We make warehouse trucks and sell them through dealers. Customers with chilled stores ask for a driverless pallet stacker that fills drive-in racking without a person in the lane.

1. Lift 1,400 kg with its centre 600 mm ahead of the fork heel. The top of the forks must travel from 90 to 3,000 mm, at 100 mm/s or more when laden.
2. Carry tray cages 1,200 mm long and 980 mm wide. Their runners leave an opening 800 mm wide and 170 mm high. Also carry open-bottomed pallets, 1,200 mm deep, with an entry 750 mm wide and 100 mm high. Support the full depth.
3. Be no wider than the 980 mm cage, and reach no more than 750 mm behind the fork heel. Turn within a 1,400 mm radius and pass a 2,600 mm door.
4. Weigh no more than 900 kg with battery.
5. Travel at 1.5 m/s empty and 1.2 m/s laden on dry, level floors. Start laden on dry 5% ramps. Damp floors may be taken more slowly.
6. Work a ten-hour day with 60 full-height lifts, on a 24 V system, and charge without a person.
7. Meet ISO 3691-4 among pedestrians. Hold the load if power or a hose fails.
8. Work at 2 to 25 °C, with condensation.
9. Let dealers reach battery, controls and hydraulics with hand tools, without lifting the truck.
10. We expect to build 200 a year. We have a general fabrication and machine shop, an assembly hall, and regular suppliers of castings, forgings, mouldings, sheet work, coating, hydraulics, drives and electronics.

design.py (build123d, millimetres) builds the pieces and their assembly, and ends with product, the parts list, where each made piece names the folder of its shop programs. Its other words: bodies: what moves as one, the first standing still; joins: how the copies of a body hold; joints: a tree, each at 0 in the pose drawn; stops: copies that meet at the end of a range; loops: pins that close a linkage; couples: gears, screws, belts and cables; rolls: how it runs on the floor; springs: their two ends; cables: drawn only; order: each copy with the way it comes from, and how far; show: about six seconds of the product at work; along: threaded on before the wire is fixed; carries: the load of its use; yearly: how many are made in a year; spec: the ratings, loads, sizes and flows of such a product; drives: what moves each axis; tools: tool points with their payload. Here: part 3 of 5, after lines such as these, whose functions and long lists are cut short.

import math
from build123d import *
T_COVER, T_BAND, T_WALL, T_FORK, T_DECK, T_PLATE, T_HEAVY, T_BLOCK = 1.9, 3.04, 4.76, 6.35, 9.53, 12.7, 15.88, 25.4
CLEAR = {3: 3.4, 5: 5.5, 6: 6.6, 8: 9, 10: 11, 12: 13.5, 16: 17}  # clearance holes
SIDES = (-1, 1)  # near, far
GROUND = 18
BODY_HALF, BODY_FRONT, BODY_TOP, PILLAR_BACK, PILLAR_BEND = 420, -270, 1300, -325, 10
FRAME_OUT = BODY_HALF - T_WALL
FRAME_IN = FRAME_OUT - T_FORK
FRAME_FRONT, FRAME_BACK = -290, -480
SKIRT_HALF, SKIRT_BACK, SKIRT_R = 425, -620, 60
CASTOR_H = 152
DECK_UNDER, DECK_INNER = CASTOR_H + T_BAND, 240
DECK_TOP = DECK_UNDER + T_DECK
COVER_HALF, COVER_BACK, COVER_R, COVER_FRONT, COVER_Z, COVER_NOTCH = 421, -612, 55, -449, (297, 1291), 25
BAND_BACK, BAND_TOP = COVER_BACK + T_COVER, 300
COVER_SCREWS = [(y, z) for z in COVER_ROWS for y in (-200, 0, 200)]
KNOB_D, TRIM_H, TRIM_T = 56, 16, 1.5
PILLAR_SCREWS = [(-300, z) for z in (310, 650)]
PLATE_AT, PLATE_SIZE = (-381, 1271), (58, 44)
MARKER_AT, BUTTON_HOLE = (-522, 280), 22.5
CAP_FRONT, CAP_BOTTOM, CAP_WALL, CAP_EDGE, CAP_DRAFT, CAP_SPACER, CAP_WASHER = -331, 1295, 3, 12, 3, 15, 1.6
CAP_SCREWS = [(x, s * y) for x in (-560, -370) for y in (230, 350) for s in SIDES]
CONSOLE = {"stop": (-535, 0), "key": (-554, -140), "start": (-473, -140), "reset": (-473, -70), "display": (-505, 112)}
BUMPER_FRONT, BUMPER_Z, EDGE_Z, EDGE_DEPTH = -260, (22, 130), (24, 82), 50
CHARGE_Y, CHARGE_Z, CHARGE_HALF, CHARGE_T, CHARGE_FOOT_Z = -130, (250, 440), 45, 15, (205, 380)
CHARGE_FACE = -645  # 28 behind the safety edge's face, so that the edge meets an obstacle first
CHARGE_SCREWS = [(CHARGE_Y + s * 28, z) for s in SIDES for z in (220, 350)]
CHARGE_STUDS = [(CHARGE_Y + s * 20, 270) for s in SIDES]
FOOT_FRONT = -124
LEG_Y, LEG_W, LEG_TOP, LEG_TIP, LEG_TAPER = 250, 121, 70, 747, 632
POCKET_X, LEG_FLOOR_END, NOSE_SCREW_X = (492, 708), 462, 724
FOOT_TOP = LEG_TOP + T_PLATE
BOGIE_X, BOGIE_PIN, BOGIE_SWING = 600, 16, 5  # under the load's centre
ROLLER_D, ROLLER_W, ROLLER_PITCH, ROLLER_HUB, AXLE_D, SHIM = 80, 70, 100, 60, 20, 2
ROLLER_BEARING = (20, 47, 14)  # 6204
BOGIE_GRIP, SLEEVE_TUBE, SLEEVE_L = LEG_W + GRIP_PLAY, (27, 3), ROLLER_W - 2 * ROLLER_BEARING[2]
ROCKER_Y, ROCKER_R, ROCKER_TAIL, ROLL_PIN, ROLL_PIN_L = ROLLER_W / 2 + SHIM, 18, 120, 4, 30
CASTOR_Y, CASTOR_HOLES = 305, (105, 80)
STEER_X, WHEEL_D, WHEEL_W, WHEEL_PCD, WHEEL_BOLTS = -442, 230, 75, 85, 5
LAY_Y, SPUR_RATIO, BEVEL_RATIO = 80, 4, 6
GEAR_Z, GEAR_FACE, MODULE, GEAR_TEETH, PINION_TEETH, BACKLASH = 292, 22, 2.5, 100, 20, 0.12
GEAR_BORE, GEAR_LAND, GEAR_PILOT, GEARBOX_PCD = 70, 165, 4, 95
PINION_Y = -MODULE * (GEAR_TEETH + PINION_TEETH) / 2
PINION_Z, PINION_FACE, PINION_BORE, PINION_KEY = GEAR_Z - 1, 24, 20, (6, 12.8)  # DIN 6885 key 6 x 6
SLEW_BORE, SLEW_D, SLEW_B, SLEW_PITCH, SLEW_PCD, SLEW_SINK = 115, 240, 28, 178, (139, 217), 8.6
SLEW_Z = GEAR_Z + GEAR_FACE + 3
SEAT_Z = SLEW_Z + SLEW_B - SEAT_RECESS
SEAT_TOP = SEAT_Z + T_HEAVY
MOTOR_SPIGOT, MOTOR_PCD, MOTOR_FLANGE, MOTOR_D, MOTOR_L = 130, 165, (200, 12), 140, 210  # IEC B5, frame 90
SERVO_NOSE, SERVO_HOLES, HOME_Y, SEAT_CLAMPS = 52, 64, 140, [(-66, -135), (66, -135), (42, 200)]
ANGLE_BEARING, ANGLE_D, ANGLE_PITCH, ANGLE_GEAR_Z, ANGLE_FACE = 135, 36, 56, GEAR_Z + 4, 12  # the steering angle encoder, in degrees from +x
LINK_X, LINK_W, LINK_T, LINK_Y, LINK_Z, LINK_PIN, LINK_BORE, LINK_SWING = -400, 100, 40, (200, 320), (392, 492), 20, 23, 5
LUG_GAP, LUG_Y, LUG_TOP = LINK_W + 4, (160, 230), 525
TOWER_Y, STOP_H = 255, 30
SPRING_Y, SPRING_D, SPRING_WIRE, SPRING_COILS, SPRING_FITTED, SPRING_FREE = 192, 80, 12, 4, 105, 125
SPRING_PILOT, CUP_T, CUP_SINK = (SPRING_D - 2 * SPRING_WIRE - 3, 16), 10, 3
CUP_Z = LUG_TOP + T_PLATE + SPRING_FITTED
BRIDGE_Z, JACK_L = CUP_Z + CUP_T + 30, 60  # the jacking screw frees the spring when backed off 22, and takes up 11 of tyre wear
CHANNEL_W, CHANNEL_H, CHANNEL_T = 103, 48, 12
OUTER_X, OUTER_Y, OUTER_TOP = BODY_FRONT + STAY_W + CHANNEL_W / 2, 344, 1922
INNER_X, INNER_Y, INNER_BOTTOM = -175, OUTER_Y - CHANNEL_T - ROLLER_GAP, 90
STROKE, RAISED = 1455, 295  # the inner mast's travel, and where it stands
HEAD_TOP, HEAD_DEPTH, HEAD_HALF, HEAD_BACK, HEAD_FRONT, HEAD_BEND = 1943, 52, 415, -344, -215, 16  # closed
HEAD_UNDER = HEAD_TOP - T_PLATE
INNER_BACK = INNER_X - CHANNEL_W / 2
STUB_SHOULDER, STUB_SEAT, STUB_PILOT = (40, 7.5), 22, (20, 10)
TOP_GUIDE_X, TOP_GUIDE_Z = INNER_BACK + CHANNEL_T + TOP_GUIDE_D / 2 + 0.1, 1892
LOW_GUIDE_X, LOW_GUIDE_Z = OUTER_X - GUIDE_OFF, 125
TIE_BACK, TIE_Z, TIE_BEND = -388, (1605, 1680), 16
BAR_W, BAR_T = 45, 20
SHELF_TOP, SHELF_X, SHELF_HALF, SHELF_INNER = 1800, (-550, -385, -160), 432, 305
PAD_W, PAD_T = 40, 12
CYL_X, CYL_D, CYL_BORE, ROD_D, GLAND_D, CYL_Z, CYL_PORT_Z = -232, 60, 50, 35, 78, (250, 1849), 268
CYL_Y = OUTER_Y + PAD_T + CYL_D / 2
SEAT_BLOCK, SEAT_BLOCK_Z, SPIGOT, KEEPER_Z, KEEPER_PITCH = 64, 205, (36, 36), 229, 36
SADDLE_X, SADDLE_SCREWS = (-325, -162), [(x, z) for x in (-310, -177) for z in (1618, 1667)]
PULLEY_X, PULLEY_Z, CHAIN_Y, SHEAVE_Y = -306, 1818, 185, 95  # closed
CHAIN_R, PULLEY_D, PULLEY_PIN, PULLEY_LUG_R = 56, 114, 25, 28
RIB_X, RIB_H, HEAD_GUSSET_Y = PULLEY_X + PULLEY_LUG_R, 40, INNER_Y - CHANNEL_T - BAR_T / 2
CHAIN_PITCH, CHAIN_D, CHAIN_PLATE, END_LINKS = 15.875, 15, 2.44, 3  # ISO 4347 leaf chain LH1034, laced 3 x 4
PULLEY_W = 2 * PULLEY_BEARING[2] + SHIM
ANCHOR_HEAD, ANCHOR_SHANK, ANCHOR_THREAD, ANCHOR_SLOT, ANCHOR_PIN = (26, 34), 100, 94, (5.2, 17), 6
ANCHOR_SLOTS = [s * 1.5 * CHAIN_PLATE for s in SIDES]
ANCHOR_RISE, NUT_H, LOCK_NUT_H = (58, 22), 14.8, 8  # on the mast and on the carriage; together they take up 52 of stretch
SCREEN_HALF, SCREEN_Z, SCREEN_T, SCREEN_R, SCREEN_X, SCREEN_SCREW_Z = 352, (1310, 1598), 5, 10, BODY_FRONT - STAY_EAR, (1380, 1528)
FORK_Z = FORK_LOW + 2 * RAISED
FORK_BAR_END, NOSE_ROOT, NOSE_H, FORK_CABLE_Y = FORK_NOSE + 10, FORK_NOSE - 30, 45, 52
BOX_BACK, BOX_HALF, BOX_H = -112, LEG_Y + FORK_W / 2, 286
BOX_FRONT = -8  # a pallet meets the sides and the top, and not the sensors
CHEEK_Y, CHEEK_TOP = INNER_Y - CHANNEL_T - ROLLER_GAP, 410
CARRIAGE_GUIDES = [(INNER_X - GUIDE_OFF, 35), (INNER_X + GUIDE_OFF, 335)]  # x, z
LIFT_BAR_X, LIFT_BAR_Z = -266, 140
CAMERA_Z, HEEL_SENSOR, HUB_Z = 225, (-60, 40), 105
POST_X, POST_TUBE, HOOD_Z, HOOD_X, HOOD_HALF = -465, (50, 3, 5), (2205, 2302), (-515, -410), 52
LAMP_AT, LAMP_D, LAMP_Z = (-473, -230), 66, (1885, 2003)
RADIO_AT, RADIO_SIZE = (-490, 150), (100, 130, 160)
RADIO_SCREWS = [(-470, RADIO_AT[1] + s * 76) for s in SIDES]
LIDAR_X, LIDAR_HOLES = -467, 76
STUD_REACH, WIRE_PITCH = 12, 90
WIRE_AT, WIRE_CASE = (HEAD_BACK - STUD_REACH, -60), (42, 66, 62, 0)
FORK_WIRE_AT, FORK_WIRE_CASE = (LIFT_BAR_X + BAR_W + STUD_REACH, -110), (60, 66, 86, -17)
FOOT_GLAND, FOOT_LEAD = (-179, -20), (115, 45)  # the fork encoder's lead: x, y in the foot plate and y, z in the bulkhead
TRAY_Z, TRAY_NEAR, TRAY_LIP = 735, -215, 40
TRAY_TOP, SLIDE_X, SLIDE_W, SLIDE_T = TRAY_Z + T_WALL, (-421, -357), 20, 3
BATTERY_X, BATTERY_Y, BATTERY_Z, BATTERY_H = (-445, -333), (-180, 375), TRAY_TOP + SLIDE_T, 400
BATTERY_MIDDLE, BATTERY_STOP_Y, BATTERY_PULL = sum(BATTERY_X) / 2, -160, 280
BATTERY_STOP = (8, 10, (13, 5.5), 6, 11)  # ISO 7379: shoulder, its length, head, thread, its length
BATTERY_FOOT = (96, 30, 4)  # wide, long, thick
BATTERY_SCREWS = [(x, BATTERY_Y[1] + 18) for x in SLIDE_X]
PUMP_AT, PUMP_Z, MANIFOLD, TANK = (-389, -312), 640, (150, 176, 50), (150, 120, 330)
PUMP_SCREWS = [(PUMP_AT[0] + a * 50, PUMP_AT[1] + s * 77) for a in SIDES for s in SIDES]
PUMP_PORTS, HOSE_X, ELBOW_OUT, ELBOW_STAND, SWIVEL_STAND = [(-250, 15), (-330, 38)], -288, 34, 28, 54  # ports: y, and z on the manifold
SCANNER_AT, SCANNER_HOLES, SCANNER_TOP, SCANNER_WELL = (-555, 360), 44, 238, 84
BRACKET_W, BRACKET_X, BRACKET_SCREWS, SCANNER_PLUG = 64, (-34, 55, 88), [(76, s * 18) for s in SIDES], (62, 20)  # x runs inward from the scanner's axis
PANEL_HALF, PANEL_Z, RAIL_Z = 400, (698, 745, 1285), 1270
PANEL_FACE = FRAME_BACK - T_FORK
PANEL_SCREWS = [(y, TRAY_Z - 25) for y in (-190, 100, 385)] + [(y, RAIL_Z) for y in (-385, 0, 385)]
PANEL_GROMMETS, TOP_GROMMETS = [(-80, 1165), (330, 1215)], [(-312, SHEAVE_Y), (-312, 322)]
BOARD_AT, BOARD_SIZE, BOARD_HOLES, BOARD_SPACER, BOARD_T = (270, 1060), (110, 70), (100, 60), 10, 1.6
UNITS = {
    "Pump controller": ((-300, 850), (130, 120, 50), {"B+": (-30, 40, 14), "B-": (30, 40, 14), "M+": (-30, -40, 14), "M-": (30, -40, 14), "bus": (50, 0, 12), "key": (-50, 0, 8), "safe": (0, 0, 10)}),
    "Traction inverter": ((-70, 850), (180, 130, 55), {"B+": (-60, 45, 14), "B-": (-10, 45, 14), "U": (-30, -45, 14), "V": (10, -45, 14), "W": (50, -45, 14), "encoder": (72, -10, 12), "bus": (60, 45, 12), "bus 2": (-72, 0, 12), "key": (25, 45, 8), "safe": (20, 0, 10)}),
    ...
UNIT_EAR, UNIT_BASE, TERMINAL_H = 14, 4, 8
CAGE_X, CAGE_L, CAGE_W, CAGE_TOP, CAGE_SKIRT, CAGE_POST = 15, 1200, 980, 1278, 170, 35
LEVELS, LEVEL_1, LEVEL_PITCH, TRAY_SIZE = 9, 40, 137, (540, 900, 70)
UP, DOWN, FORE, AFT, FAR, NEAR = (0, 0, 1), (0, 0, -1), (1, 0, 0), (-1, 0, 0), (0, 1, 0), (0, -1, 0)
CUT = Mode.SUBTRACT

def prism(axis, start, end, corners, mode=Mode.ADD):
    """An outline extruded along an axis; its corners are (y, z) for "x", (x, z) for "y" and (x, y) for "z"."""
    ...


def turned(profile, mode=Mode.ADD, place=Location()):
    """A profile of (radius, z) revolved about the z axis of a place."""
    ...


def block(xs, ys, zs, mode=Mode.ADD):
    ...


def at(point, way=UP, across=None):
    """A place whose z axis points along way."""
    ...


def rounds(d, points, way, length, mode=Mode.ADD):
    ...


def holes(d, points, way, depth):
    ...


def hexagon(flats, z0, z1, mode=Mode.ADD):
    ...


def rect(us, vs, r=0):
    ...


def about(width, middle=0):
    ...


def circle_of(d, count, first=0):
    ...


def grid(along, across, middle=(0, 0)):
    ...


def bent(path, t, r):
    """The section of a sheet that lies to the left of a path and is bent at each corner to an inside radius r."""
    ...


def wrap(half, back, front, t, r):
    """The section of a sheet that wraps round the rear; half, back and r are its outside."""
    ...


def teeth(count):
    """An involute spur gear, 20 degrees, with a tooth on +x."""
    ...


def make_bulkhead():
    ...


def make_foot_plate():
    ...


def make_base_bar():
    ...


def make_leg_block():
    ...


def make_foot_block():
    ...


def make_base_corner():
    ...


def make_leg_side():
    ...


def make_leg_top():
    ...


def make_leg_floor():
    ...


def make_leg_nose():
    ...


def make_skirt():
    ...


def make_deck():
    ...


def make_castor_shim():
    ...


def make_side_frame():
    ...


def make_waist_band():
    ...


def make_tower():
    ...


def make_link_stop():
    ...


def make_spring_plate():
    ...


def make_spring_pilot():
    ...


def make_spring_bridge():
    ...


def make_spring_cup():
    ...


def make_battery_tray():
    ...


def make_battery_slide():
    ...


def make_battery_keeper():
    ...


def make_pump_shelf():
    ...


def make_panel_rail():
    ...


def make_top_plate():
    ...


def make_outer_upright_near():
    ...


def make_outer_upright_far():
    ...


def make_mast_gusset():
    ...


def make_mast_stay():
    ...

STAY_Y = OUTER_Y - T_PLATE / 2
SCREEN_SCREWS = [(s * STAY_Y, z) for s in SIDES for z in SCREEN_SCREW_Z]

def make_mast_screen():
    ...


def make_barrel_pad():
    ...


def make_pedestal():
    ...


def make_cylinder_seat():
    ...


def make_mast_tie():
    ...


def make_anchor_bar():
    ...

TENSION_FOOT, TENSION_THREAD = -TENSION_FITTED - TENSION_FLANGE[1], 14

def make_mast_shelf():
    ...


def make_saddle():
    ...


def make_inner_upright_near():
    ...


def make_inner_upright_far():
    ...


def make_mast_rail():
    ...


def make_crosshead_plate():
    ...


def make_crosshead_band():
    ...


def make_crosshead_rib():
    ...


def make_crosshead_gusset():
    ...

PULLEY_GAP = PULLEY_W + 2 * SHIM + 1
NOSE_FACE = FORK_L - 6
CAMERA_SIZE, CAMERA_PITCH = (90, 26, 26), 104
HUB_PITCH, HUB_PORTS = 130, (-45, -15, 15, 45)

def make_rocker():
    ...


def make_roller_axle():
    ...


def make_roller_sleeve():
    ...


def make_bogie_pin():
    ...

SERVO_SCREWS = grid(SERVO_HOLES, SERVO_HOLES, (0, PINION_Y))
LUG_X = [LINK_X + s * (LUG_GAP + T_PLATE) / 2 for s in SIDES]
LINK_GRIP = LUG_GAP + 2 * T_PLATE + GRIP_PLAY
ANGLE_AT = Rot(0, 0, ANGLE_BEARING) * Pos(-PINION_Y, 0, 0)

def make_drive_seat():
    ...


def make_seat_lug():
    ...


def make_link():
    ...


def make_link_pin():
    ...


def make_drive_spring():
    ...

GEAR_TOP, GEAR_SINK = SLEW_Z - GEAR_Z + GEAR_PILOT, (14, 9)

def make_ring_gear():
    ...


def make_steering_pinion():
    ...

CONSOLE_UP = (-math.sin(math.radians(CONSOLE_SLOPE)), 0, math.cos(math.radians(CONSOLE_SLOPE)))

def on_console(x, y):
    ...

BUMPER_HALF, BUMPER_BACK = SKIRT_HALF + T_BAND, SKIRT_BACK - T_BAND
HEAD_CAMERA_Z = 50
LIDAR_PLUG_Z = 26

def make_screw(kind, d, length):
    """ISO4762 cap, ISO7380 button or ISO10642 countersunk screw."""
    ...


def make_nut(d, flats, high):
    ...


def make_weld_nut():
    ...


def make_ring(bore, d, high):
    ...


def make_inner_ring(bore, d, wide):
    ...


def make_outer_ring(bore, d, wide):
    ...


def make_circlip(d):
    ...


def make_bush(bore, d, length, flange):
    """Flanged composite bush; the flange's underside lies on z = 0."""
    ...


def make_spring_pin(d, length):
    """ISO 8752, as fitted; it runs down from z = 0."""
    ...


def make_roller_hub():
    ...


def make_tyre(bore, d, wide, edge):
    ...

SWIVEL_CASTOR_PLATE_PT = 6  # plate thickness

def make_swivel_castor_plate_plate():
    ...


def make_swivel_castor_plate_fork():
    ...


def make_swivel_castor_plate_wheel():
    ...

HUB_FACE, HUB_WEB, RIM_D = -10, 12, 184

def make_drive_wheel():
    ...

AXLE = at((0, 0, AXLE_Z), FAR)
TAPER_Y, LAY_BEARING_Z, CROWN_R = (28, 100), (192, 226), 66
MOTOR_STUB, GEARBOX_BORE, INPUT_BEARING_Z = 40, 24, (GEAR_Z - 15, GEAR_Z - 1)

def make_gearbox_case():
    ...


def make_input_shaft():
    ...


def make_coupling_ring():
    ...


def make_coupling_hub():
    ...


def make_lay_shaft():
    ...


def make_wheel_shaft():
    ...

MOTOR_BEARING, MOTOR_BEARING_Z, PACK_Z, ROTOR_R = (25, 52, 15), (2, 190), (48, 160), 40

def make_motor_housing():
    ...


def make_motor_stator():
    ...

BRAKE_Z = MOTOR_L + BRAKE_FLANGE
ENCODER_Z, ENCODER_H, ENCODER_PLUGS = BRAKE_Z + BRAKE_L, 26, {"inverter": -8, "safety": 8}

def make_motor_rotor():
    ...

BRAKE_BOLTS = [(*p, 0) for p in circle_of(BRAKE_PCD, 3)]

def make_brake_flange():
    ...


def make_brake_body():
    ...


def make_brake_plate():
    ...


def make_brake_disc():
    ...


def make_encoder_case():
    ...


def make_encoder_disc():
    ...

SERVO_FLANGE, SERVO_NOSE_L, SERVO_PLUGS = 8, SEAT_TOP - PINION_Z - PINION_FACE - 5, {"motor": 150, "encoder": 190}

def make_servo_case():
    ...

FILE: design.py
def make_servo_shaft():
    r = PINION_BORE / 2 - 0.01
    with BuildPart() as shaft:  # from the pinion's underside
        turned([(3, 0.5), (r - 0.5, 0.5), (r, 1), (r, PINION_FACE), (12.5, PINION_FACE), (12.5, PINION_FACE + 54.9), (0, PINION_FACE + 54.9), (0, 18), (3, 18)])
        block((5, 12.5), about(5.96), (2, PINION_FACE - 2))  # key, as supplied
    return shaft.part


ANGLE_FLANGE, ANGLE_H, ANGLE_SHAFT = 5, 70, 10


def make_angle_encoder():
    with BuildPart() as case:
        turned([(0, -T_HEAVY), (ANGLE_D / 2, -T_HEAVY), (ANGLE_D / 2, ANGLE_H - 10), (6, ANGLE_H - 10), (6, ANGLE_H), (0, ANGLE_H)])
        prism("z", 0, ANGLE_FLANGE, rect(about(ANGLE_D + 4), about(ANGLE_PITCH + 14), 6))
        holes(ANGLE_SHAFT + 0.1, [(0, 0, -T_HEAVY)], UP, T_HEAVY + 20)
        holes(CLEAR[5], [(0, y, 0) for y in about(ANGLE_PITCH)], UP, ANGLE_FLANGE)
    return case.part


def make_angle_pinion():
    with BuildPart() as pinion:  # with the encoder's shaft
        extrude(teeth(PINION_TEETH), amount=ANGLE_FACE, dir=UP)
        rounds(ANGLE_SHAFT, [(0, 0, 0)], UP, SEAT_TOP - ANGLE_GEAR_Z + 19.9)
    return pinion.part


def slew_track(play):
    p, h, mid = SLEW_PITCH / 2 + play, 7.9, SLEW_B / 2
    return [(p, SLEW_B), (p, mid + h), (p + h, mid), (p, mid - h), (p, 0)]


def make_slew_outer():
    with BuildPart() as outer:
        turned([(SLEW_D / 2 - 0.02, 0), (SLEW_D / 2 - 0.02, SLEW_B - 1), (SLEW_D / 2 - 1, SLEW_B), *slew_track(0.25)])
        holes(CLEAR[8], [(*p, 0) for p in circle_of(SLEW_PCD[1], 12, 15)], UP, SLEW_B)
        holes(14, [(*p, 0) for p in circle_of(SLEW_PCD[1], 12, 15)], UP, SLEW_SINK)
    return outer.part


def make_slew_inner():
    with BuildPart() as inner:
        turned([(SLEW_BORE / 2 + 1, 0), (SLEW_BORE / 2, 1), (SLEW_BORE / 2, SLEW_B), *slew_track(0)])
        holes(8, [(*p, 0) for p in circle_of(SLEW_PCD[0], 12, 15)], UP, SLEW_B)
    return inner.part


def make_barrel_sensor(d, length, out):
    """A threaded sensor: its face at z = out, its plug at the other end."""
    with BuildPart() as sensor:
        turned([(0, out - length - 8), (d / 2 - 2, out - length - 8), (d / 2 - 2, out - length), (d / 2, out - length), (d / 2, out), (0, out)])
    return sensor.part


# ================================================================ hydraulics and chains
CYL_L, CYL_BASE, GLAND_L, GLAND_H, PORT_D, PORT_FACE = CYL_Z[1] - CYL_Z[0], 35, 60, 46, 16.66, CYL_D / 2 - 2
PISTON_L = CYL_L - CYL_BASE - GLAND_L - STROKE
ROD_L = HEAD_UNDER - CYL_Z[0] - CYL_BASE


def make_cylinder_barrel():
    r, spigot, groove, neck = CYL_D / 2, SPIGOT[0] / 2, KEEPER_Z - CYL_Z[0], KEEPER_PITCH / 2 - 4.7
    with BuildPart() as barrel:
        turned([(0, -SPIGOT[1]), (spigot - 1, -SPIGOT[1]), (spigot, 1 - SPIGOT[1]), (spigot, groove - 4.3), (neck, groove - 4.3), (neck, groove + 4.3), (spigot, groove + 4.3), (spigot, 0), (r, 0),
                (r, CYL_L - GLAND_H), (GLAND_D / 2, CYL_L - GLAND_H), (GLAND_D / 2, CYL_L - 3), (GLAND_D / 2 - 3, CYL_L), (ROD_D / 2 + 0.04, CYL_L), (ROD_D / 2 + 0.04, CYL_L - GLAND_L),
                (CYL_BORE / 2, CYL_L - GLAND_L), (CYL_BORE / 2, CYL_BASE), (0, CYL_BASE)])
        port = CYL_PORT_Z - CYL_Z[0]
        holes(25, [(-PORT_FACE, 0, port)], AFT, 5)  # G3/8 port with the burst valve behind it
        holes(PORT_D, [(-PORT_FACE, 0, port)], FORE, PORT_FACE + 4)
        holes(8, [(0, 0, port)], UP, CYL_BASE)
    return barrel.part


def make_cylinder_rod():
    with BuildPart() as rod:
        turned([(0, 0), (CYL_BORE / 2 - 0.04, 0), (CYL_BORE / 2 - 0.04, PISTON_L), (ROD_D / 2, PISTON_L), (ROD_D / 2, ROD_L), (6, ROD_L), (6, ROD_L - 28), (0, ROD_L - 28)])
    return rod.part


def hose_leg(stand):
    rounds(15, [(0, 0, stand)], FORE, ELBOW_OUT)
    rounds(21, [(ELBOW_OUT - 16, 0, stand)], FORE, 16)
    holes(8, [(0, 0, -12)], UP, stand + 16)
    holes(7, [(0, 0, stand)], FORE, ELBOW_OUT)


def make_elbow():
    with BuildPart() as elbow:  # G3/8, with the hose's swivel nut; screwed into the manifold on the bench
        turned([(0, -12), (PORT_D / 2, -12), (PORT_D / 2, 0), (11, 0), (11, 6), (8, 6), (8, ELBOW_STAND + 9), (0, ELBOW_STAND + 9)])
        hose_leg(ELBOW_STAND)
    return elbow.part


CONE_D, CONE_Z, SWIVEL_NUT_Z = 18, (25, 36), (26.5, 41.5)  # ISO 8434-1 size 12L, M18 x 1.5


def make_port_adaptor():
    with BuildPart() as adaptor:  # straight, so that it turns in the bulkhead's hole
        turned([(4, -12), (PORT_D / 2, -12), (PORT_D / 2, 0), (11, 0), (11, CONE_Z[0]), (CONE_D / 2, CONE_Z[0]), (CONE_D / 2, CONE_Z[1]), (4, CONE_Z[1])])
        hexagon(22, CONE_Z[0] - 8, CONE_Z[0])
        holes(8, [(0, 0, 0)], UP, CONE_Z[1])
    return adaptor.part


def make_swivel_elbow():
    with BuildPart() as elbow:  # only its nut turns
        turned([(0, CONE_Z[1]), (8, CONE_Z[1]), (8, CONE_Z[1] + 3), (6, CONE_Z[1] + 3), (6, SWIVEL_STAND - 9), (8, SWIVEL_STAND - 9), (8, SWIVEL_STAND + 8), (0, SWIVEL_STAND + 8)])
        hose_leg(SWIVEL_STAND)
    return elbow.part


def make_swivel_nut():
    with BuildPart() as nut:
        hexagon(22, *SWIVEL_NUT_Z)
        holes(CONE_D, [(0, 0, 0)], UP, CONE_Z[1] + 3)
        holes(12.2, [(0, 0, 0)], UP, SWIVEL_NUT_Z[1])
    return nut.part


PUMP_PORT_X, PUMP_MOTOR, PUMP_STUD_Z = HOSE_X - ELBOW_STAND - PUMP_AT[0], (114, 190), MANIFOLD[2] + 28
PUMP_FLANGE, PUMP_TIES = 8, [(*p, 0) for p in grid(100, 100)]


def make_pump_manifold():
    with BuildPart() as manifold:  # with the gear pump below and the lowering valve behind
        block((-MANIFOLD[0] / 2, PUMP_PORT_X), about(MANIFOLD[1]), (0, MANIFOLD[2]))
        prism("z", -85, 0, rect(about(70), about(60), 12))
        rounds(16, [(0, 0, -85)], DOWN, TANK[2] - 125)  # suction pipe
        rounds(44, [(0, 0, 40 - TANK[2])], DOWN, 25)  # strainer
        rounds(36, [(-MANIFOLD[0] / 2, 45, MANIFOLD[2] / 2)], AFT, 50)
        rounds(22, [(-MANIFOLD[0] / 2, -45, MANIFOLD[2] / 2)], AFT, 28)  # relief valve
        holes(CLEAR[8], [(x - PUMP_AT[0], y - PUMP_AT[1], 0) for x, y in PUMP_SCREWS], UP, MANIFOLD[2])
        holes(CLEAR[6], PUMP_TIES, UP, MANIFOLD[2])
        holes(PORT_D, [(PUMP_PORT_X, y - PUMP_AT[1], z) for y, z in PUMP_PORTS], AFT, 15)
    return manifold.part


def make_pump_tank():
    with BuildPart() as tank:
        prism("z", -TANK[2], 0, rect((-TANK[0] / 2, TANK[0] / 2 - 14), about(TANK[1]), 15))
        prism("z", 3 - TANK[2], 0, rect((3 - TANK[0] / 2, TANK[0] / 2 - 17), about(TANK[1] - 6), 12), CUT)
        rounds(26, [(-TANK[0] / 2, 0, -30)], AFT, 22)  # filler neck, with its breather cap
        rounds(32, [(-TANK[0] / 2 - 24, 0, -46)], UP, 46)
        rounds(16, PUMP_TIES, DOWN, 20)
        holes(6, PUMP_TIES, DOWN, 16)
    return tank.part


def make_pump_motor():
    r, high = PUMP_MOTOR[0] / 2, MANIFOLD[2] + PUMP_MOTOR[1]
    with BuildPart() as motor:
        turned([(0, MANIFOLD[2]), (r, MANIFOLD[2]), (r, high, 10), (0, high)])
        prism("z", MANIFOLD[2], MANIFOLD[2] + PUMP_FLANGE, rect(about(120), about(120), 10))
        holes(CLEAR[6], PUMP_TIES, UP, high)
        rounds(14, [(-45, s * 20, PUMP_STUD_Z) for s in SIDES], AFT, 25)
    return motor.part


CHAIN_END = END_LINKS * CHAIN_PITCH


def make_chain_end():
    """The first links of a leaf chain, from the anchor's pin; the run between the ends is listed with the cables"""
    with BuildPart() as chain:
        inner, outer, r = [(2 * CHAIN_PLATE, y) for y in ANCHOR_SLOTS], [(CHAIN_PLATE, k * 3 * CHAIN_PLATE) for k in (-1, 0, 1)], CHAIN_D / 2
        for k in range(END_LINKS):
            for pack in outer if k % 2 else inner:
                prism("y", *about(*pack), rect((-r, r), (k * CHAIN_PITCH - r, (k + 1) * CHAIN_PITCH + r), r))
        rounds(ANCHOR_PIN, [(0, -10, k * CHAIN_PITCH) for k in range(1, END_LINKS + 1)], FAR, 20)
        holes(ANCHOR_PIN + 0.1, [(0, -10, 0)], FAR, 20)
    return chain.part


# ================================================================ electrics and sensors
BATTERY_PLUG = (-440, *PANEL_GROMMETS[0])


def make_battery():
    (x, y, z), (wide, long, thick) = BATTERY_PLUG, BATTERY_FOOT
    with BuildPart() as battery:
        prism("z", BATTERY_Z, BATTERY_Z + BATTERY_H, rect(BATTERY_X, BATTERY_Y, 6))
        block(about(wide, BATTERY_MIDDLE), (BATTERY_Y[0] - long, BATTERY_Y[1] + long), (BATTERY_Z, BATTERY_Z + thick))
        holes(CLEAR[6], [(*p, BATTERY_Z) for p in BATTERY_SCREWS], UP, thick)
        block((x, x + 80), about(56, y), (BATTERY_Z + BATTERY_H, z + 18))  # the plug
        holes(BATTERY_STOP[3], [(BATTERY_MIDDLE, BATTERY_STOP_Y, BATTERY_Z)], UP, 14)
        (low, high), end = about(110, BATTERY_Z + 110), BATTERY_Y[1]
        prism("x", *about(14, BATTERY_MIDDLE), bent([(end, low), (end + long, low), (end + long, high), (end, high)], 6, 6))  # it is drawn out by this
        for hand in (40, 250):
            prism("x", *about(14, BATTERY_MIDDLE), bent([(hand + 55, BATTERY_Z + BATTERY_H), (hand + 55, BATTERY_Z + BATTERY_H + 30), (hand - 55, BATTERY_Z + BATTERY_H + 30), (hand - 55, BATTERY_Z + BATTERY_H)], 6, 6))
    return battery.part


def make_unit(name):
    """A bought unit on its ears; z stands out of the panel, y is up."""
    _, (wide, high, deep), terminals = UNITS[name]
    with BuildPart() as unit:
        prism("z", 0, UNIT_BASE, rect(about(wide + 2 * UNIT_EAR), about(high), 4))
        prism("z", UNIT_BASE, deep, rect(about(wide), about(high), 4))
        holes(CLEAR[5], [(*p, 0) for p in grid(wide + UNIT_EAR, high - 20)], UP, UNIT_BASE)
        for y, z, d in terminals.values():
            rounds(d, [(-y, z, deep)], UP, TERMINAL_H)
    return unit.part


def make_isolator():
    face = PANEL_FACE - COVER_BACK
    with BuildPart() as isolator:  # its knob stands in a hole of the red cover
        add(make_unit("Isolator"))
        turned([(0, 0), (11, 0), (11, face - 5), (KNOB_D / 2, face - 5), (KNOB_D / 2, face + 2, 1), (0, face + 2)])
        prism("z", face, face + 20, rect(about(12), about(KNOB_D - 4), 5))
    return isolator.part


def make_scanner_base():
    with BuildPart() as base:
        turned([(0, 0), (45, 0), (45, 44), (42, 48), (0, 48)])
        block((30, BRACKET_X[1] - 4), about(26), (0, 30))
        rounds(12, [(SCANNER_PLUG[0], 0, SCANNER_PLUG[1])], AFT, 20)
        holes(5, [(*p, 0) for p in grid(SCANNER_HOLES, SCANNER_HOLES)], UP, 12)
    return base.part


def make_scanner_window():
    with BuildPart() as window:
        turned([(0, 48), (32, 48), (40, 80), (40, 86, 4), (0, 86)])
    return window.part


def make_lidar_base():
    with BuildPart() as base:
        prism("z", 0, 40, rect(about(96), about(96), 8))
        rounds(12, [(48, 25, LIDAR_PLUG_Z - T_BAND)], FORE, 4)
        holes(5, [(*p, 0) for p in grid(LIDAR_HOLES, LIDAR_HOLES)], UP, 12)
    return base.part


def make_lidar_window():
    with BuildPart() as window:
        turned([(0, 40), (47, 40), (47, 88, 5), (0, 88)])
    return window.part


def make_camera():
    wide, high, deep = CAMERA_SIZE
    with BuildPart() as camera:  # sits in a window, on a flange in front of the wall
        prism("z", -deep, 0, rect(about(wide), about(high), 4))
        prism("z", 0, 2, rect(about(CAMERA_PITCH + 20), about(high + 10), 6))
        holes(CLEAR[3], [(x, 0, 0) for x in about(CAMERA_PITCH + 8)], UP, 2)
        holes(12, [(x, 0, 2) for x in (-28, 0, 28)], DOWN, 1)
        rounds(10, [(-34, 0, -deep)], DOWN, 3)
    return camera.part


LAMP_FOOT, LAMP_STUD = LAMP_Z[0] - SHELF_TOP, T_HEAVY + 11


def make_lamp_stem():
    with BuildPart() as stem:
        turned([(0, -LAMP_STUD), (8, -LAMP_STUD), (8, 0), (17, 0), (17, 30), (12, 34), (0, 34)])
        rounds(10, [(0, 12, 20)], FAR, 12)
    return stem.part


def make_lamp_neck():
    with BuildPart() as neck:
        turned([(0, 34), (12, 34), (12, LAMP_FOOT - 16), (LAMP_D / 2, LAMP_FOOT - 8), (LAMP_D / 2, LAMP_FOOT), (0, LAMP_FOOT)])
    return neck.part


def make_lamp_lens(z0, z1, edge):
    with BuildPart() as lens:
        turned([(0, z0), (LAMP_D / 2, z0), (LAMP_D / 2, z1, edge), (0, z1)])
    return lens.part


RADIO_PLUGS = {"trunk": (-20, 1, 35), "lidar": (25, -1, 130), "lamp": (-22, -1, 20), "camera": (-13, -1, HEAD_CAMERA_Z)}


def make_wireless_box():
    deep, wide, high = RADIO_SIZE
    with BuildPart() as box:
        prism("z", 0, high, rect(about(deep), about(wide), 8))
        block((5, 35), about(wide + 40), (0, 3))
        holes(CLEAR[6], [(x - RADIO_AT[0], y - RADIO_AT[1], 0) for x, y in RADIO_SCREWS], UP, 3)
        for x, s, z in RADIO_PLUGS.values():
            rounds(14, [(x, s * wide / 2, z)], (0, s, 0), TERMINAL_H)
    return box.part


def make_wire_encoder(deep, wide, high, off):
    """The wire leaves along the z axis."""
    with BuildPart() as encoder:
        block(about(deep, -off), about(WIRE_PITCH + 16), (0, 4))
        prism("z", 4, high, rect(about(deep, -off), about(wide), 6))
        rounds(10, [(0, 0, high)], UP, 10)
        rounds(12, [(13 - off, 0, high - 14)], FAR, wide / 2 + TERMINAL_H)
        holes(CLEAR[6], [(-off, y, 0) for y in about(WIRE_PITCH)], UP, 4)
    return encoder.part


def make_wire_eye():
    with BuildPart() as eye:
        turned([(0, -9), (3, -9), (3, 0), (5, 0), (5, STUD_REACH + 5), (0, STUD_REACH + 5)])
    return eye.part


def make_sensor_hub():
    with BuildPart() as hub:
        prism("z", 0, 4, rect(about(HUB_PITCH + 16), about(30), 4))
        prism("z", 4, 18, rect(about(HUB_PITCH - 16), about(30), 4))
        holes(CLEAR[5], [(x, 0, 0) for x in about(HUB_PITCH)], UP, 4)
        rounds(12, [(x, 0, 18) for x in HUB_PORTS], UP, 6)
        rounds(12, [(0, 15, 11)], FAR, 6)
    return hub.part


BUTTON_DEPTH = 42


def make_operator(head):
    """A 22 mm panel device: bezel, threaded neck and contact block, with a head of (radius, z)."""
    with BuildPart() as device:
        turned([(0, -BUTTON_DEPTH), (10, -BUTTON_DEPTH), (10, -16), (11, -16), (11, 0), (14.5, 0), (14.5, 8), *head])
    return device.part


def make_stop_button():
    return make_operator([(11, 10), (11, 40), (28, 46), (28, 62, 8), (0, 68)])


def make_push_button():
    return make_operator([(11, 9), (11, 13, 1), (0, 13)])


def make_key_switch():
    with BuildPart() as switch:
        add(make_operator([(10, 9), (10, 14), (0, 14)]))
        prism("y", -1.2, 1.2, rect(about(20), (13, 36), 5))
    return switch.part


def make_display():
    with BuildPart() as display:  # mounts in a 22 mm hole
        add(make_operator([(0, 8)]))
        prism("z", 0, 12, rect(about(92), about(118), 6))
        prism("z", 11.5, 12, rect(about(70), about(96), 1), CUT)
    return display.part


def make_marker_lamp():
    with BuildPart() as lamp:
        turned([(0, -26), (7, -26), (7, -12), (8, -12), (8, 0), (12, 0), (12, 6, 4), (0, 7)])
    return lamp.part


def make_rating_plate():
    with BuildPart() as plate:
        prism("z", 0, 0.8, rect(about(PLATE_SIZE[0]), about(PLATE_SIZE[1]), 2))
    return plate.part


def make_charge_foot():
    with BuildPart() as foot:
        prism("x", CHARGE_FACE + CHARGE_T, BAND_BACK, rect(about(2 * CHARGE_HALF - 6, CHARGE_Y), CHARGE_FOOT_Z, 5))
        rounds(16, [(CHARGE_FACE + CHARGE_T + 9, CHARGE_Y + s * 22, CHARGE_FOOT_Z[1]) for s in SIDES], UP, 22)  # terminal caps
        holes(6, [(BAND_BACK, y, z) for y, z in CHARGE_SCREWS], AFT, 17)
        rounds(14, [(BAND_BACK, y, z) for y, z in CHARGE_STUDS], FORE, 10)
    return foot.part


def make_charge_block():
    with BuildPart() as plate:
        prism("x", CHARGE_FACE + 1, CHARGE_FACE + CHARGE_T, rect(about(2 * CHARGE_HALF, CHARGE_Y), CHARGE_Z, 6))
    return plate.part


def make_charge_strip():
    with BuildPart() as strip:
        prism("x", CHARGE_FACE, CHARGE_FACE + 1, rect(about(24), (CHARGE_Z[0] + 20, CHARGE_Z[1] - 20), 4))
    return strip.part


def make_safety_edge():
    half, back, r = BUMPER_HALF + EDGE_DEPTH, BUMPER_BACK - EDGE_DEPTH, SKIRT_R + T_BAND + EDGE_DEPTH
    with BuildPart() as edge:
        prism("z", *EDGE_Z, wrap(half, back, BUMPER_FRONT, EDGE_DEPTH, r))
        rim = [e for e in edge.edges() if e.bounding_box().size.Z < 0.01 and e.center().X < BUMPER_FRONT - 1]
        fillet([e for e in rim if max(abs((e @ 0).Y), abs((e @ 1).Y)) > half - 0.01 or e.center().X < back + 0.01], 20)
    return edge.part


# ================================================================ the load: a stainless tray cage
def make_cage():
    half, p = CAGE_W / 2, CAGE_POST
    with BuildPart() as cage:  # z = 0 lies on the forks
        for s in SIDES:
            edge = (s * (half - p), s * half)
            for x in (0, (CAGE_L - p) / 2, CAGE_L - p):
                block((x, x + p), edge, (-38, CAGE_TOP))
            for x in (p / 2, CAGE_L - p / 2):
                for z in (65, CAGE_TOP - 80):
                    block(about(8, x), (s * (half - 3), s * half), about(42, z), CUT)  # slots for a strap
            block((0, CAGE_L), edge, (-38, 14))
            block((0, CAGE_L), (s * (half - 25), s * half), (CAGE_TOP - 22, CAGE_TOP))
            block((0, CAGE_L), (s * (half - 90), s * (half - 1)), (-CAGE_SKIRT, -38))  # runner
            block((0, CAGE_L), (s * (half - 88), s * (half - 3)), (2 - CAGE_SKIRT, -40), CUT)
        for x in (0, (CAGE_L - p) / 2, CAGE_L - p):
            block((x, x + p), (-half, half), (0, 14))
            block((x, x + p), (-half, half), (CAGE_TOP - 22, CAGE_TOP))
        for x in (0, CAGE_L - 20):
            for y in about(CAGE_W / 3):
                block((x, x + 20), about(20, y), (0, CAGE_TOP))
    return cage.part

def make_cage_level():
    half, p = CAGE_W / 2 - CAGE_POST, CAGE_POST
    with BuildPart() as level:  # z = 0 carries two trays
        block((20, CAGE_L - 20), (-half, half), (-14, 0))
        for x in (p + 25, (CAGE_L + p) / 2 + 25):
            block((x, x + TRAY_SIZE[0] - 40), (25 - half, half - 25), (-14, 0), CUT)
        for s in SIDES:
            block((20, CAGE_L - 20), (s * (half - 2), s * half), (0, 22))
        for x in (20, CAGE_L - 22):
            block((x, x + 2), (-half, half), (0, 22))
    return level.part


def make_tray():
    long, wide, high = TRAY_SIZE
    with BuildPart() as tray:
        block(about(long), about(wide), (0, high))
        block(about(long - 3), about(wide - 3), (1.5, high), CUT)
        with BuildSketch(Plane.XZ):
            with Locations(*[(36 * k + 18 * (row % 2) - 8, 32 + 13 * row) for row in range(3) for k in range(-6, 7)]):
                Rectangle(20, 6)
        extrude(amount=wide, both=True, mode=CUT)
        for s in SIDES:  # card holders
            block(about(120, 80 - long / 2), (s * wide / 2, s * (wide / 2 + 2.5)), (26, 64))
            block(about(100, 80 - long / 2), (s * (wide / 2 + 1), s * (wide / 2 + 2.5)), (33, 57), CUT)
    return tray.part


# ================================================================ places; of a pair, copy 1 is near and copy 2 is far
DRIVE, MAST, CARRIAGE = Pos(STEER_X, 0, 0), Pos(0, 0, RAISED), Pos(0, 0, FORK_Z)
MOTOR, SERVO = DRIVE * Pos(0, 0, SEAT_TOP), DRIVE * Pos(0, PINION_Y, SEAT_TOP)
PINION = DRIVE * Pos(0, PINION_Y, PINION_Z) * Rot(0, 0, 180 / PINION_TEETH)
PUMP = Pos(*PUMP_AT, PUMP_Z)
BOTH = [(s, k) for s in SIDES for k in SIDES]
STOP_GAP = (LINK_T / 2 + (LINK_Y[1] - TOWER_Y) * math.sin(math.radians(LINK_SWING))) / math.cos(math.radians(LINK_SWING))
SPRING = Pos(LINK_X, SPRING_Y, 0)
ANGLE = DRIVE * ANGLE_AT
LINK_PIVOTS = [(y, z) for y in LINK_Y[::-1] for z in LINK_Z]
ROLLERS = [at((BOGIE_X + k * ROLLER_PITCH / 2, s * LEG_Y, ROLLER_D / 2), FAR) for s, k in BOTH]
ROLLER_SEATS = [place * Pos(0, 0, z) for place in ROLLERS for z in (-ROLLER_W / 2, ROLLER_W / 2 - ROLLER_BEARING[2])]
CASTORS = [Pos(STEER_X, s * CASTOR_Y, CASTOR_H) for s in SIDES]
TOP_GUIDES = [at((TOP_GUIDE_X, s * (OUTER_Y - CHANNEL_T), TOP_GUIDE_Z), (0, -s, 0)) for s in SIDES]
GUIDES = [MAST * at((LOW_GUIDE_X, s * INNER_Y, LOW_GUIDE_Z), (0, s, 0)) for s in SIDES] + [CARRIAGE * at((x, s * CHEEK_Y, z), (0, s, 0)) for s in SIDES for x, z in CARRIAGE_GUIDES]
ON_STUB = Pos(0, 0, STUB_SHOULDER[1] + SHIM)
PULLEY_YS = (-CHAIN_Y, CHAIN_Y, SHEAVE_Y)
PULLEYS = [MAST * at((PULLEY_X, y, PULLEY_Z), way) for y, way in zip(PULLEY_YS, (FAR, NEAR, FAR))]
PULLEY_SEATS = [place * Pos(0, 0, z) for place in PULLEYS[:2] for z in (-PULLEY_W / 2, SHIM / 2)]
PIN_HEAD = Pos(0, 0, -PULLEY_GAP / 2 - T_PLATE)
BAR_TOPS = [Pos(PULLEY_X - CHAIN_R, 0, TIE_Z[0] + BAR_T), CARRIAGE * Pos(PULLEY_X + CHAIN_R, 0, LIFT_BAR_Z + BAR_T)]
ANCHOR_SEATS = [bar * Pos(0, s * CHAIN_Y, 0) for bar in BAR_TOPS for s in SIDES]
ANCHORS = [place * Pos(0, 0, ANCHOR_RISE[k // 2]) for k, place in enumerate(ANCHOR_SEATS)]
TENSIONER = Pos(PULLEY_X - CHAIN_R, SHEAVE_Y, TIE_Z[0])
GLANDS = [TENSIONER * at((0, 0, TENSION_FOOT), DOWN), BAR_TOPS[1] * Pos(0, SHEAVE_Y, 0), at((*TOP_GROMMETS[1], SHELF_TOP - T_HEAVY), DOWN), Pos(*FOOT_GLAND, FOOT_TOP)]
WELD_NUTS = [at((BAND_BACK + t, *p), FORE) for t, row in ((T_BAND, COVER_SCREWS[:3]), (T_WALL, COVER_SCREWS[3:])) for p in row] + [at((*p, BODY_TOP), DOWN) for p in CAP_SCREWS]
WELD_NUTS += [at((FRAME_BACK + T_WALL, *p), FORE) for p in PANEL_SCREWS[:3]] + [at((*p, TRAY_Z), DOWN) for p in BATTERY_SCREWS]
BRACKETS = [Pos(SCANNER_AT[0], s * SCANNER_AT[1], DECK_TOP) * Rot(0, 0, -s * 45) for s in SIDES]
SCANNERS = [place * at((0, 0, SCANNER_TOP - DECK_TOP), DOWN) for place in BRACKETS]
MARKERS = [at((MARKER_AT[0], s * (FRAME_OUT + T_BAND), MARKER_AT[1]), (0, s, 0)) for s in SIDES]
CAMERAS = [at((SHELF_X[0], 0, SHELF_TOP + HEAD_CAMERA_Z), AFT), CARRIAGE * at((BOX_FRONT, 0, CAMERA_Z), FORE)]
PHOTOCELLS = [CARRIAGE * at((NOSE_FACE, s * LEG_Y, -T_FORK - NOSE_H / 2), FORE) for s in SIDES]
HEEL, HOME = CARRIAGE * at((BOX_FRONT, *HEEL_SENSOR), FORE), DRIVE * at((0, HOME_Y, SEAT_TOP), DOWN)
PHOTOCELL, LOAD_SENSOR, HOME_SWITCH = (12, 39, 5), (18, 52, 6), (12, 75, SEAT_TOP - GEAR_Z - 2)  # thread, length, face
HUB = CARRIAGE * at((BOX_BACK, 0, HUB_Z), AFT)
PORTS = [at((CYL_X - PORT_FACE, s * CYL_Y, CYL_PORT_Z), AFT, way) for s, way in zip(SIDES, (FAR, UP))]
ELBOWS = [at((PUMP_AT[0] + PUMP_PORT_X, y, PUMP_Z + z), FORE, FAR) for y, z in PUMP_PORTS]
BOARD = at((PANEL_FACE - BOARD_SPACER, *BOARD_AT), AFT)
LIDAR, LAMP, RADIO, WIRE = Pos(LIDAR_X, 0, HOOD_Z[0] + T_BAND), Pos(*LAMP_AT, SHELF_TOP), Pos(*RADIO_AT, SHELF_TOP), Pos(*WIRE_AT, TIE_Z[0] + BAR_T)
FORK_WIRE = Pos(*FORK_WIRE_AT, FOOT_TOP)
DEVICES = {name: at(on_console(*p), CONSOLE_UP) for name, p in CONSOLE.items()}
CAGE = CARRIAGE * Pos(CAGE_X, 0, 0)


def flipped(s, z):
    """The far piece turned over serves on the near side."""
    return Pos(0, 0, z) * Rot(0 if s > 0 else 180, 0, 0)


def on_panel(name):
    return at((PANEL_FACE, *UNITS[name][0]), AFT) * make_unit(name)


def spot(place, x=0, y=0, z=0):
    return (place * Pos(x, y, z)).position


def each(places, piece):
    return [place * piece for place in places]


if __name__ == "__main__":
    m8x30, m6x16 = make_screw("ISO4762", 8, 30), make_screw("ISO4762", 6, 16)
    assembly = Compound(children=[
        Location() * make_bulkhead(),  # Bulkhead-1
        Pos(0, 0, LEG_TOP) * make_foot_plate(),  # Foot plate-1
        Pos(FOOT_FRONT, 0, 0) * make_base_bar(),  # Base bar-1
        *each([Pos(FOOT_FRONT, s * LEG_Y, 0) for s in SIDES], make_leg_block()),  # Leg block
        *each([Pos(FOOT_FRONT - T_FORK, 0, 0) * flipped(s, (GROUND + LEG_TOP) / 2) for s in SIDES], make_foot_block()),  # Foot block
        *each([flipped(s, (GROUND + LEG_TOP) / 2) for s in SIDES], make_base_corner()),  # Base corner
        *each([Pos(0, s * LEG_Y + k * (LEG_W - T_PLATE) / 2, 0) for s, k in BOTH], make_leg_side()),  # Leg side
        *each([Pos(0, s * LEG_Y, LEG_TOP - T_HEAVY) for s in SIDES], make_leg_top()),  # Leg top
        *each([Pos(0, s * LEG_Y, GROUND) for s in SIDES], make_leg_floor()),  # Leg floor
        *each([Pos(0, s * LEG_Y, LEG_TOP - T_HEAVY) for s in SIDES], make_leg_nose()),  # Leg nose
        *each([Pos(NOSE_SCREW_X, s * LEG_Y, LEG_TOP) for s in SIDES], make_screw("ISO7380", 8, 12)),  # Nose screw
        Location() * make_skirt(),  # Skirt-1
        *each([flipped(s, DECK_UNDER + T_DECK / 2) for s in SIDES], make_deck()),  # Deck
        *each([Pos(0, s * (FRAME_IN + T_FORK / 2), 0) for s in SIDES], make_side_frame()),  # Side frame
        *each([at((x, s * BODY_HALF, z), (0, s, 0)) for s in SIDES for x, z in PILLAR_SCREWS], make_screw("ISO7380", 6, 10)),  # Pillar screw
        Location() * make_waist_band(),  # Waist band-1
        *each([Pos(x, 0, 0) for x in LUG_X], make_tower()),  # Tower
        *each([Pos(LINK_X, TOWER_Y, z) for z in (LINK_Z[0] - STOP_GAP - STOP_H, LINK_Z[1] + STOP_GAP)], make_link_stop()),  # Link stop
        SPRING * Pos(0, 0, BRIDGE_Z) * make_spring_bridge(),  # Spring bridge-1
        Location() * make_battery_tray(),  # Battery tray-1
        Pos(BATTERY_MIDDLE, BATTERY_Y[0], TRAY_TOP) * make_battery_keeper(),  # Battery keeper-1
        *each([Pos(x, 0, TRAY_TOP) for x in SLIDE_X], make_battery_slide()),  # Battery slide
        Location() * make_pump_shelf(),  # Pump shelf-1
        Pos(FRAME_BACK, 0, RAIL_Z) * make_panel_rail(),  # Panel rail-1
        Location() * make_top_plate(),  # Top plate-1
        *each(WELD_NUTS, make_weld_nut()),  # Weld nut
        Location() * make_outer_upright_near(),  # Outer upright near-1
        Rot(0, 0, 180) * make_outer_upright_far(),  # Outer upright far-1
        *each([Pos(0, s * (OUTER_Y + T_PLATE / 2), 0) for s in SIDES], make_mast_gusset()),  # Mast gusset
        *each([Pos(0, s * STAY_Y, 0) for s in SIDES], make_mast_stay()),  # Mast stay
        *each([Pos(CYL_X, s * (OUTER_Y + PAD_T / 2), 0) for s in SIDES], make_barrel_pad()),  # Barrel pad
        *each([Pos(CYL_X, s * CYL_Y, FOOT_TOP) for s in SIDES], make_pedestal()),  # Pedestal
        *each([Pos(CYL_X, s * CYL_Y, SEAT_BLOCK_Z) * Rot(0, 0, 90 - s * 90) for s in SIDES], make_cylinder_seat()),  # Cylinder seat
        Location() * make_mast_tie(),  # Mast tie-1
        Pos(0, 0, TIE_Z[0]) * make_anchor_bar(),  # Anchor bar-1
        Pos(0, 0, SHELF_TOP) * make_mast_shelf(),  # Mast shelf-1
        Pos(SCREEN_X, 0, 0) * make_mast_screen(),  # Mast screen-1
        *each([at((SCREEN_X - SCREEN_T, *p), AFT) for p in SCREEN_SCREWS], make_ring(6.4, 18, CAP_WASHER)),  # Screen washer
        *each([at((SCREEN_X - SCREEN_T - CAP_WASHER, *p), AFT) for p in SCREEN_SCREWS], make_screw("ISO7380", 6, 16)),  # Screen screw
        # bogies and castors
        *each([Pos(BOGIE_X, s * LEG_Y + k * (ROCKER_Y + T_DECK / 2), ROLLER_D / 2) for s, k in BOTH], make_rocker()),  # Rocker
        *each([at((BOGIE_X, s * LEG_Y + k * (ROCKER_Y + T_DECK), ROLLER_D / 2), (0, k, 0)) for s, k in BOTH], make_bush(BOGIE_PIN, BOGIE_PIN + 2, 12, 24)),  # Rocker bush
        *each(ROLLERS, make_roller_axle()),  # Roller axle
        *each([Pos(spot(place, z=k * (ROCKER_Y + T_DECK / 2))) * Pos(0, 0, ROLL_PIN_L / 2) for place in ROLLERS for k in SIDES], make_spring_pin(ROLL_PIN, ROLL_PIN_L)),  # Roll pin
        *each([place * Pos(0, 0, z) for place in ROLLERS for z in (-ROCKER_Y, ROLLER_W / 2)], make_ring(AXLE_D, 28, SHIM)),  # Roller shim
        *each(ROLLERS, make_roller_sleeve()),  # Roller sleeve
        *each(ROLLER_SEATS, make_inner_ring(*ROLLER_BEARING)),  # Roller inner ring
        *each(ROLLER_SEATS, make_outer_ring(*ROLLER_BEARING)),  # Roller outer ring
        *each(ROLLERS, make_roller_hub()),  # Roller hub
        *each(ROLLERS, make_tyre(ROLLER_HUB, ROLLER_D, ROLLER_W, 3)),  # Roller tyre
        *each([at((BOGIE_X, s * (LEG_Y + LEG_W / 2), ROLLER_D / 2), (0, -s, 0)) for s in SIDES], make_bogie_pin()),  # Bogie pin
        *each([at((BOGIE_X, s * (LEG_Y + LEG_W / 2 - BOGIE_GRIP - 0.05), ROLLER_D / 2), (0, -s, 0)) for s in SIDES], make_circlip(BOGIE_PIN)),  # Bogie circlip
        *each(CASTORS, make_castor_shim()),  # Castor shim
        *each(CASTORS, make_swivel_castor_plate_plate()),  # Castor plate
        *each(CASTORS, make_swivel_castor_plate_fork()),  # Castor fork
        *each(CASTORS, make_swivel_castor_plate_wheel()),  # Castor wheel
        *each([place * at((*p, -SWIVEL_CASTOR_PLATE_PT), DOWN) for place in CASTORS for p in grid(*CASTOR_HOLES)], make_screw("ISO4762", 10, 18)),  # Castor screw
        # drive, steering and suspension
        DRIVE * Pos(0, 0, SEAT_Z) * make_drive_seat(),  # Drive seat-1
        *each([Pos(x, 0, 0) for x in LUG_X], make_seat_lug()),  # Seat lug
        *each([Pos(LINK_X, 0, z) for z in LINK_Z], make_link()),  # Link
        *each([at((LINK_X + k * LINK_W / 2, y, z), (k, 0, 0)) for z in LINK_Z for k in SIDES for y in LINK_Y], make_bush(LINK_PIN, LINK_BORE, 21.5, 30)),  # Link bush
        *each([at((LUG_X[0] - T_PLATE / 2, *p), FORE) for p in LINK_PIVOTS], make_link_pin()),  # Link pin
        *each([at((LUG_X[0] - T_PLATE / 2 + LINK_GRIP + 0.05, *p), FORE) for p in LINK_PIVOTS], make_circlip(LINK_PIN)),  # Link circlip
        SPRING * Pos(0, 0, LUG_TOP) * make_spring_plate(),  # Spring plate-1
        SPRING * Pos(0, 0, LUG_TOP + T_PLATE) * make_spring_pilot(),  # Spring pilot-1
        SPRING * Pos(0, 0, LUG_TOP + T_PLATE) * make_drive_spring(),  # Drive spring-1
        SPRING * Pos(0, 0, CUP_Z) * make_spring_cup(),  # Spring cup-1
        SPRING * Pos(0, 0, CUP_Z + CUP_T - CUP_SINK + JACK_L) * make_screw("ISO4762", 16, JACK_L),  # Jacking screw-1
        SPRING * at((0, 0, BRIDGE_Z), DOWN) * make_nut(16, 24, LOCK_NUT_H),  # Jacking nut-1
        DRIVE * Pos(0, 0, SLEW_Z) * make_slew_outer(),  # Slewing outer ring-1
        DRIVE * Pos(0, 0, SLEW_Z) * make_slew_inner(),  # Slewing inner ring-1
        *each([DRIVE * at((*p, SLEW_Z + SLEW_SINK), DOWN) for p in circle_of(SLEW_PCD[1], 12, 15)], m8x30),  # Slewing screw
        DRIVE * Pos(0, 0, GEAR_Z) * make_ring_gear(),  # Ring gear-1
        *each([DRIVE * at((*p, GEAR_Z + GEAR_SINK[1]), DOWN) for p in circle_of(SLEW_PCD[0], 12, 15)], m8x30),  # Ring gear screw
        DRIVE * make_gearbox_case(),  # Gearbox case-1
        DRIVE * make_input_shaft(),  # Input shaft-1
        DRIVE * Pos(0, LAY_Y, 0) * make_lay_shaft(),  # Lay shaft-1
        DRIVE * AXLE * make_wheel_shaft(),  # Wheel shaft-1
        *each([DRIVE * Pos(0, 0, z) for z in INPUT_BEARING_Z], make_ring(30.04, 55, 13)),  # Input bearing
        DRIVE * make_coupling_ring(),  # Coupling ring-1
        DRIVE * make_coupling_hub(),  # Coupling hub-1
        *each([DRIVE * Pos(0, LAY_Y, z) for z in LAY_BEARING_Z], make_ring(25.04, 52, 16.25)),  # Lay bearing
        *each([DRIVE * AXLE * Pos(0, 0, y) for y in TAPER_Y], make_ring(35.04, 72, 18.25)),  # Wheel bearing
        DRIVE * AXLE * Pos(0, 0, 12) * make_ring(35, 52, 7),  # Wheel shaft seal-1
        *each([DRIVE * Pos(*p, GEAR_Z + GEAR_TOP) for p in circle_of(GEARBOX_PCD, 6)], make_screw("ISO4762", 10, 45)),  # Gearbox screw
        DRIVE * AXLE * make_drive_wheel(),  # Drive wheel-1
        DRIVE * AXLE * make_tyre(RIM_D, WHEEL_D, WHEEL_W, 6),  # Drive tyre-1
        *each([DRIVE * AXLE * at((*p, HUB_FACE - HUB_WEB), DOWN) for p in circle_of(WHEEL_PCD, WHEEL_BOLTS)], make_screw("ISO4762", 12, 25)),  # Wheel screw
        MOTOR * make_motor_housing(),  # Traction housing-1
        MOTOR * make_motor_stator(),  # Traction stator-1
        MOTOR * make_motor_rotor(),  # Traction rotor-1
        *each([MOTOR * Pos(0, 0, z) for z in MOTOR_BEARING_Z], make_ring(MOTOR_BEARING[0] + 0.04, *MOTOR_BEARING[1:])),  # Traction bearing
        *each([MOTOR * Pos(*p, MOTOR_FLANGE[1]) for p in circle_of(MOTOR_PCD, 4, 45)], make_screw("ISO4762", 10, 22)),  # Motor screw
        MOTOR * Pos(0, 0, MOTOR_L) * make_brake_flange(),  # Brake flange-1
        MOTOR * Pos(0, 0, BRAKE_Z) * make_brake_body(),  # Brake body-1
        MOTOR * Pos(0, 0, BRAKE_Z) * make_brake_plate(),  # Brake plate-1
        MOTOR * Pos(0, 0, BRAKE_Z) * make_brake_disc(),  # Brake disc-1
        MOTOR * Pos(0, 0, ENCODER_Z) * make_encoder_case(),  # Encoder case-1
        MOTOR * Pos(0, 0, ENCODER_Z) * make_encoder_disc(),  # Encoder disc-1
        *each([MOTOR * Pos(*p[:2], ENCODER_Z + 2) for p in BRAKE_BOLTS], make_screw("ISO4762", 6, 70)),  # Brake screw
        SERVO * make_servo_case(),  # Steering servo-1
        PINION * make_servo_shaft(),  # Steering shaft-1
        *each([MOTOR * Pos(*p, SERVO_FLANGE) for p in SERVO_SCREWS], m6x16),  # Servo screw
        PINION * make_steering_pinion(),  # Steering pinion-1
        PINION * Pos(0, 0, -2) * make_ring(6.6, 28, 2),  # Pinion washer-1
        PINION * at((0, 0, -2), DOWN) * m6x16,  # Pinion screw-1
        ANGLE * Pos(0, 0, SEAT_TOP) * make_angle_encoder(),  # Angle encoder-1
        ANGLE * Pos(0, 0, ANGLE_GEAR_Z) * make_angle_pinion(),  # Angle pinion-1
        *each([ANGLE * Pos(0, y, SEAT_TOP + ANGLE_FLANGE) for y in about(ANGLE_PITCH)], make_screw("ISO4762", 5, 16)),  # Angle screw
        HOME * make_barrel_sensor(*HOME_SWITCH),  # Home switch-1
        *each([HOME * Rot(180, 0, 0), *PHOTOCELLS], make_nut(12, 17, 4)),  # Sensor nut
        # hydraulics
        *each([Pos(CYL_X, s * CYL_Y, CYL_Z[0]) for s in SIDES], make_cylinder_barrel()),  # Lift barrel
        *each([MAST * Pos(CYL_X, s * CYL_Y, CYL_Z[0] + CYL_BASE) for s in SIDES], make_cylinder_rod()),  # Lift rod
        *each([at((CYL_X + k * KEEPER_PITCH / 2, s * (CYL_Y + SEAT_BLOCK / 2), KEEPER_Z), (0, s, 0)) for s, k in BOTH], make_screw("ISO4762", 8, 60)),  # Keeper screw
        *each([flipped(s, sum(TIE_Z) / 2) * Pos(0, OUTER_Y, 0) for s in SIDES], make_saddle()),  # Saddle
        *each([at((x, s * (OUTER_Y + T_BAND), z), (0, s, 0)) for s in SIDES for x, z in SADDLE_SCREWS], make_screw("ISO4762", 8, 12)),  # Saddle screw
        *each([MAST * Pos(CYL_X, s * CYL_Y, HEAD_TOP) for s in SIDES], make_screw("ISO10642", 12, 35)),  # Rod screw
        *each(ELBOWS, make_elbow()),  # Elbow
        *each(PORTS, make_port_adaptor()),  # Port adaptor
        *each(PORTS, make_swivel_elbow()),  # Swivel elbow
        *each(PORTS, make_swivel_nut()),  # Swivel nut
        PUMP * make_pump_manifold(),  # Pump manifold-1
        PUMP * make_pump_tank(),  # Oil tank-1
        PUMP * make_pump_motor(),  # Pump motor-1
        *each([PUMP * Pos(*p[:2], MANIFOLD[2] + PUMP_FLANGE) for p in PUMP_TIES], make_screw("ISO4762", 6, 70)),  # Tank screw
        *each([Pos(*p, PUMP_Z + MANIFOLD[2]) for p in PUMP_SCREWS], make_screw("ISO4762", 8, 60)),  # Pump screw
        # inner mast
        MAST * make_inner_upright_near(),  # Inner upright near-1
        MAST * Rot(0, 0, 180) * make_inner_upright_far(),  # Inner upright far-1
        *each([MAST * at((INNER_BACK + CHANNEL_T / 2, s * INNER_Y, 0), (-s, 0, 0), UP) for s in SIDES], make_mast_rail()),  # Mast rail
        MAST * Pos(0, 0, HEAD_TOP) * make_crosshead_plate(),  # Crosshead plate-1

        MAST * Pos(0, 0, HEAD_TOP) * make_crosshead_band(),  # Crosshead band-1
        MAST * Pos(RIB_X, 0, HEAD_TOP) * make_crosshead_rib(),  # Crosshead rib-1
        *each([MAST * Pos(0, s * HEAD_GUSSET_Y, HEAD_TOP) for s in SIDES], make_crosshead_gusset()),  # Crosshead gusset
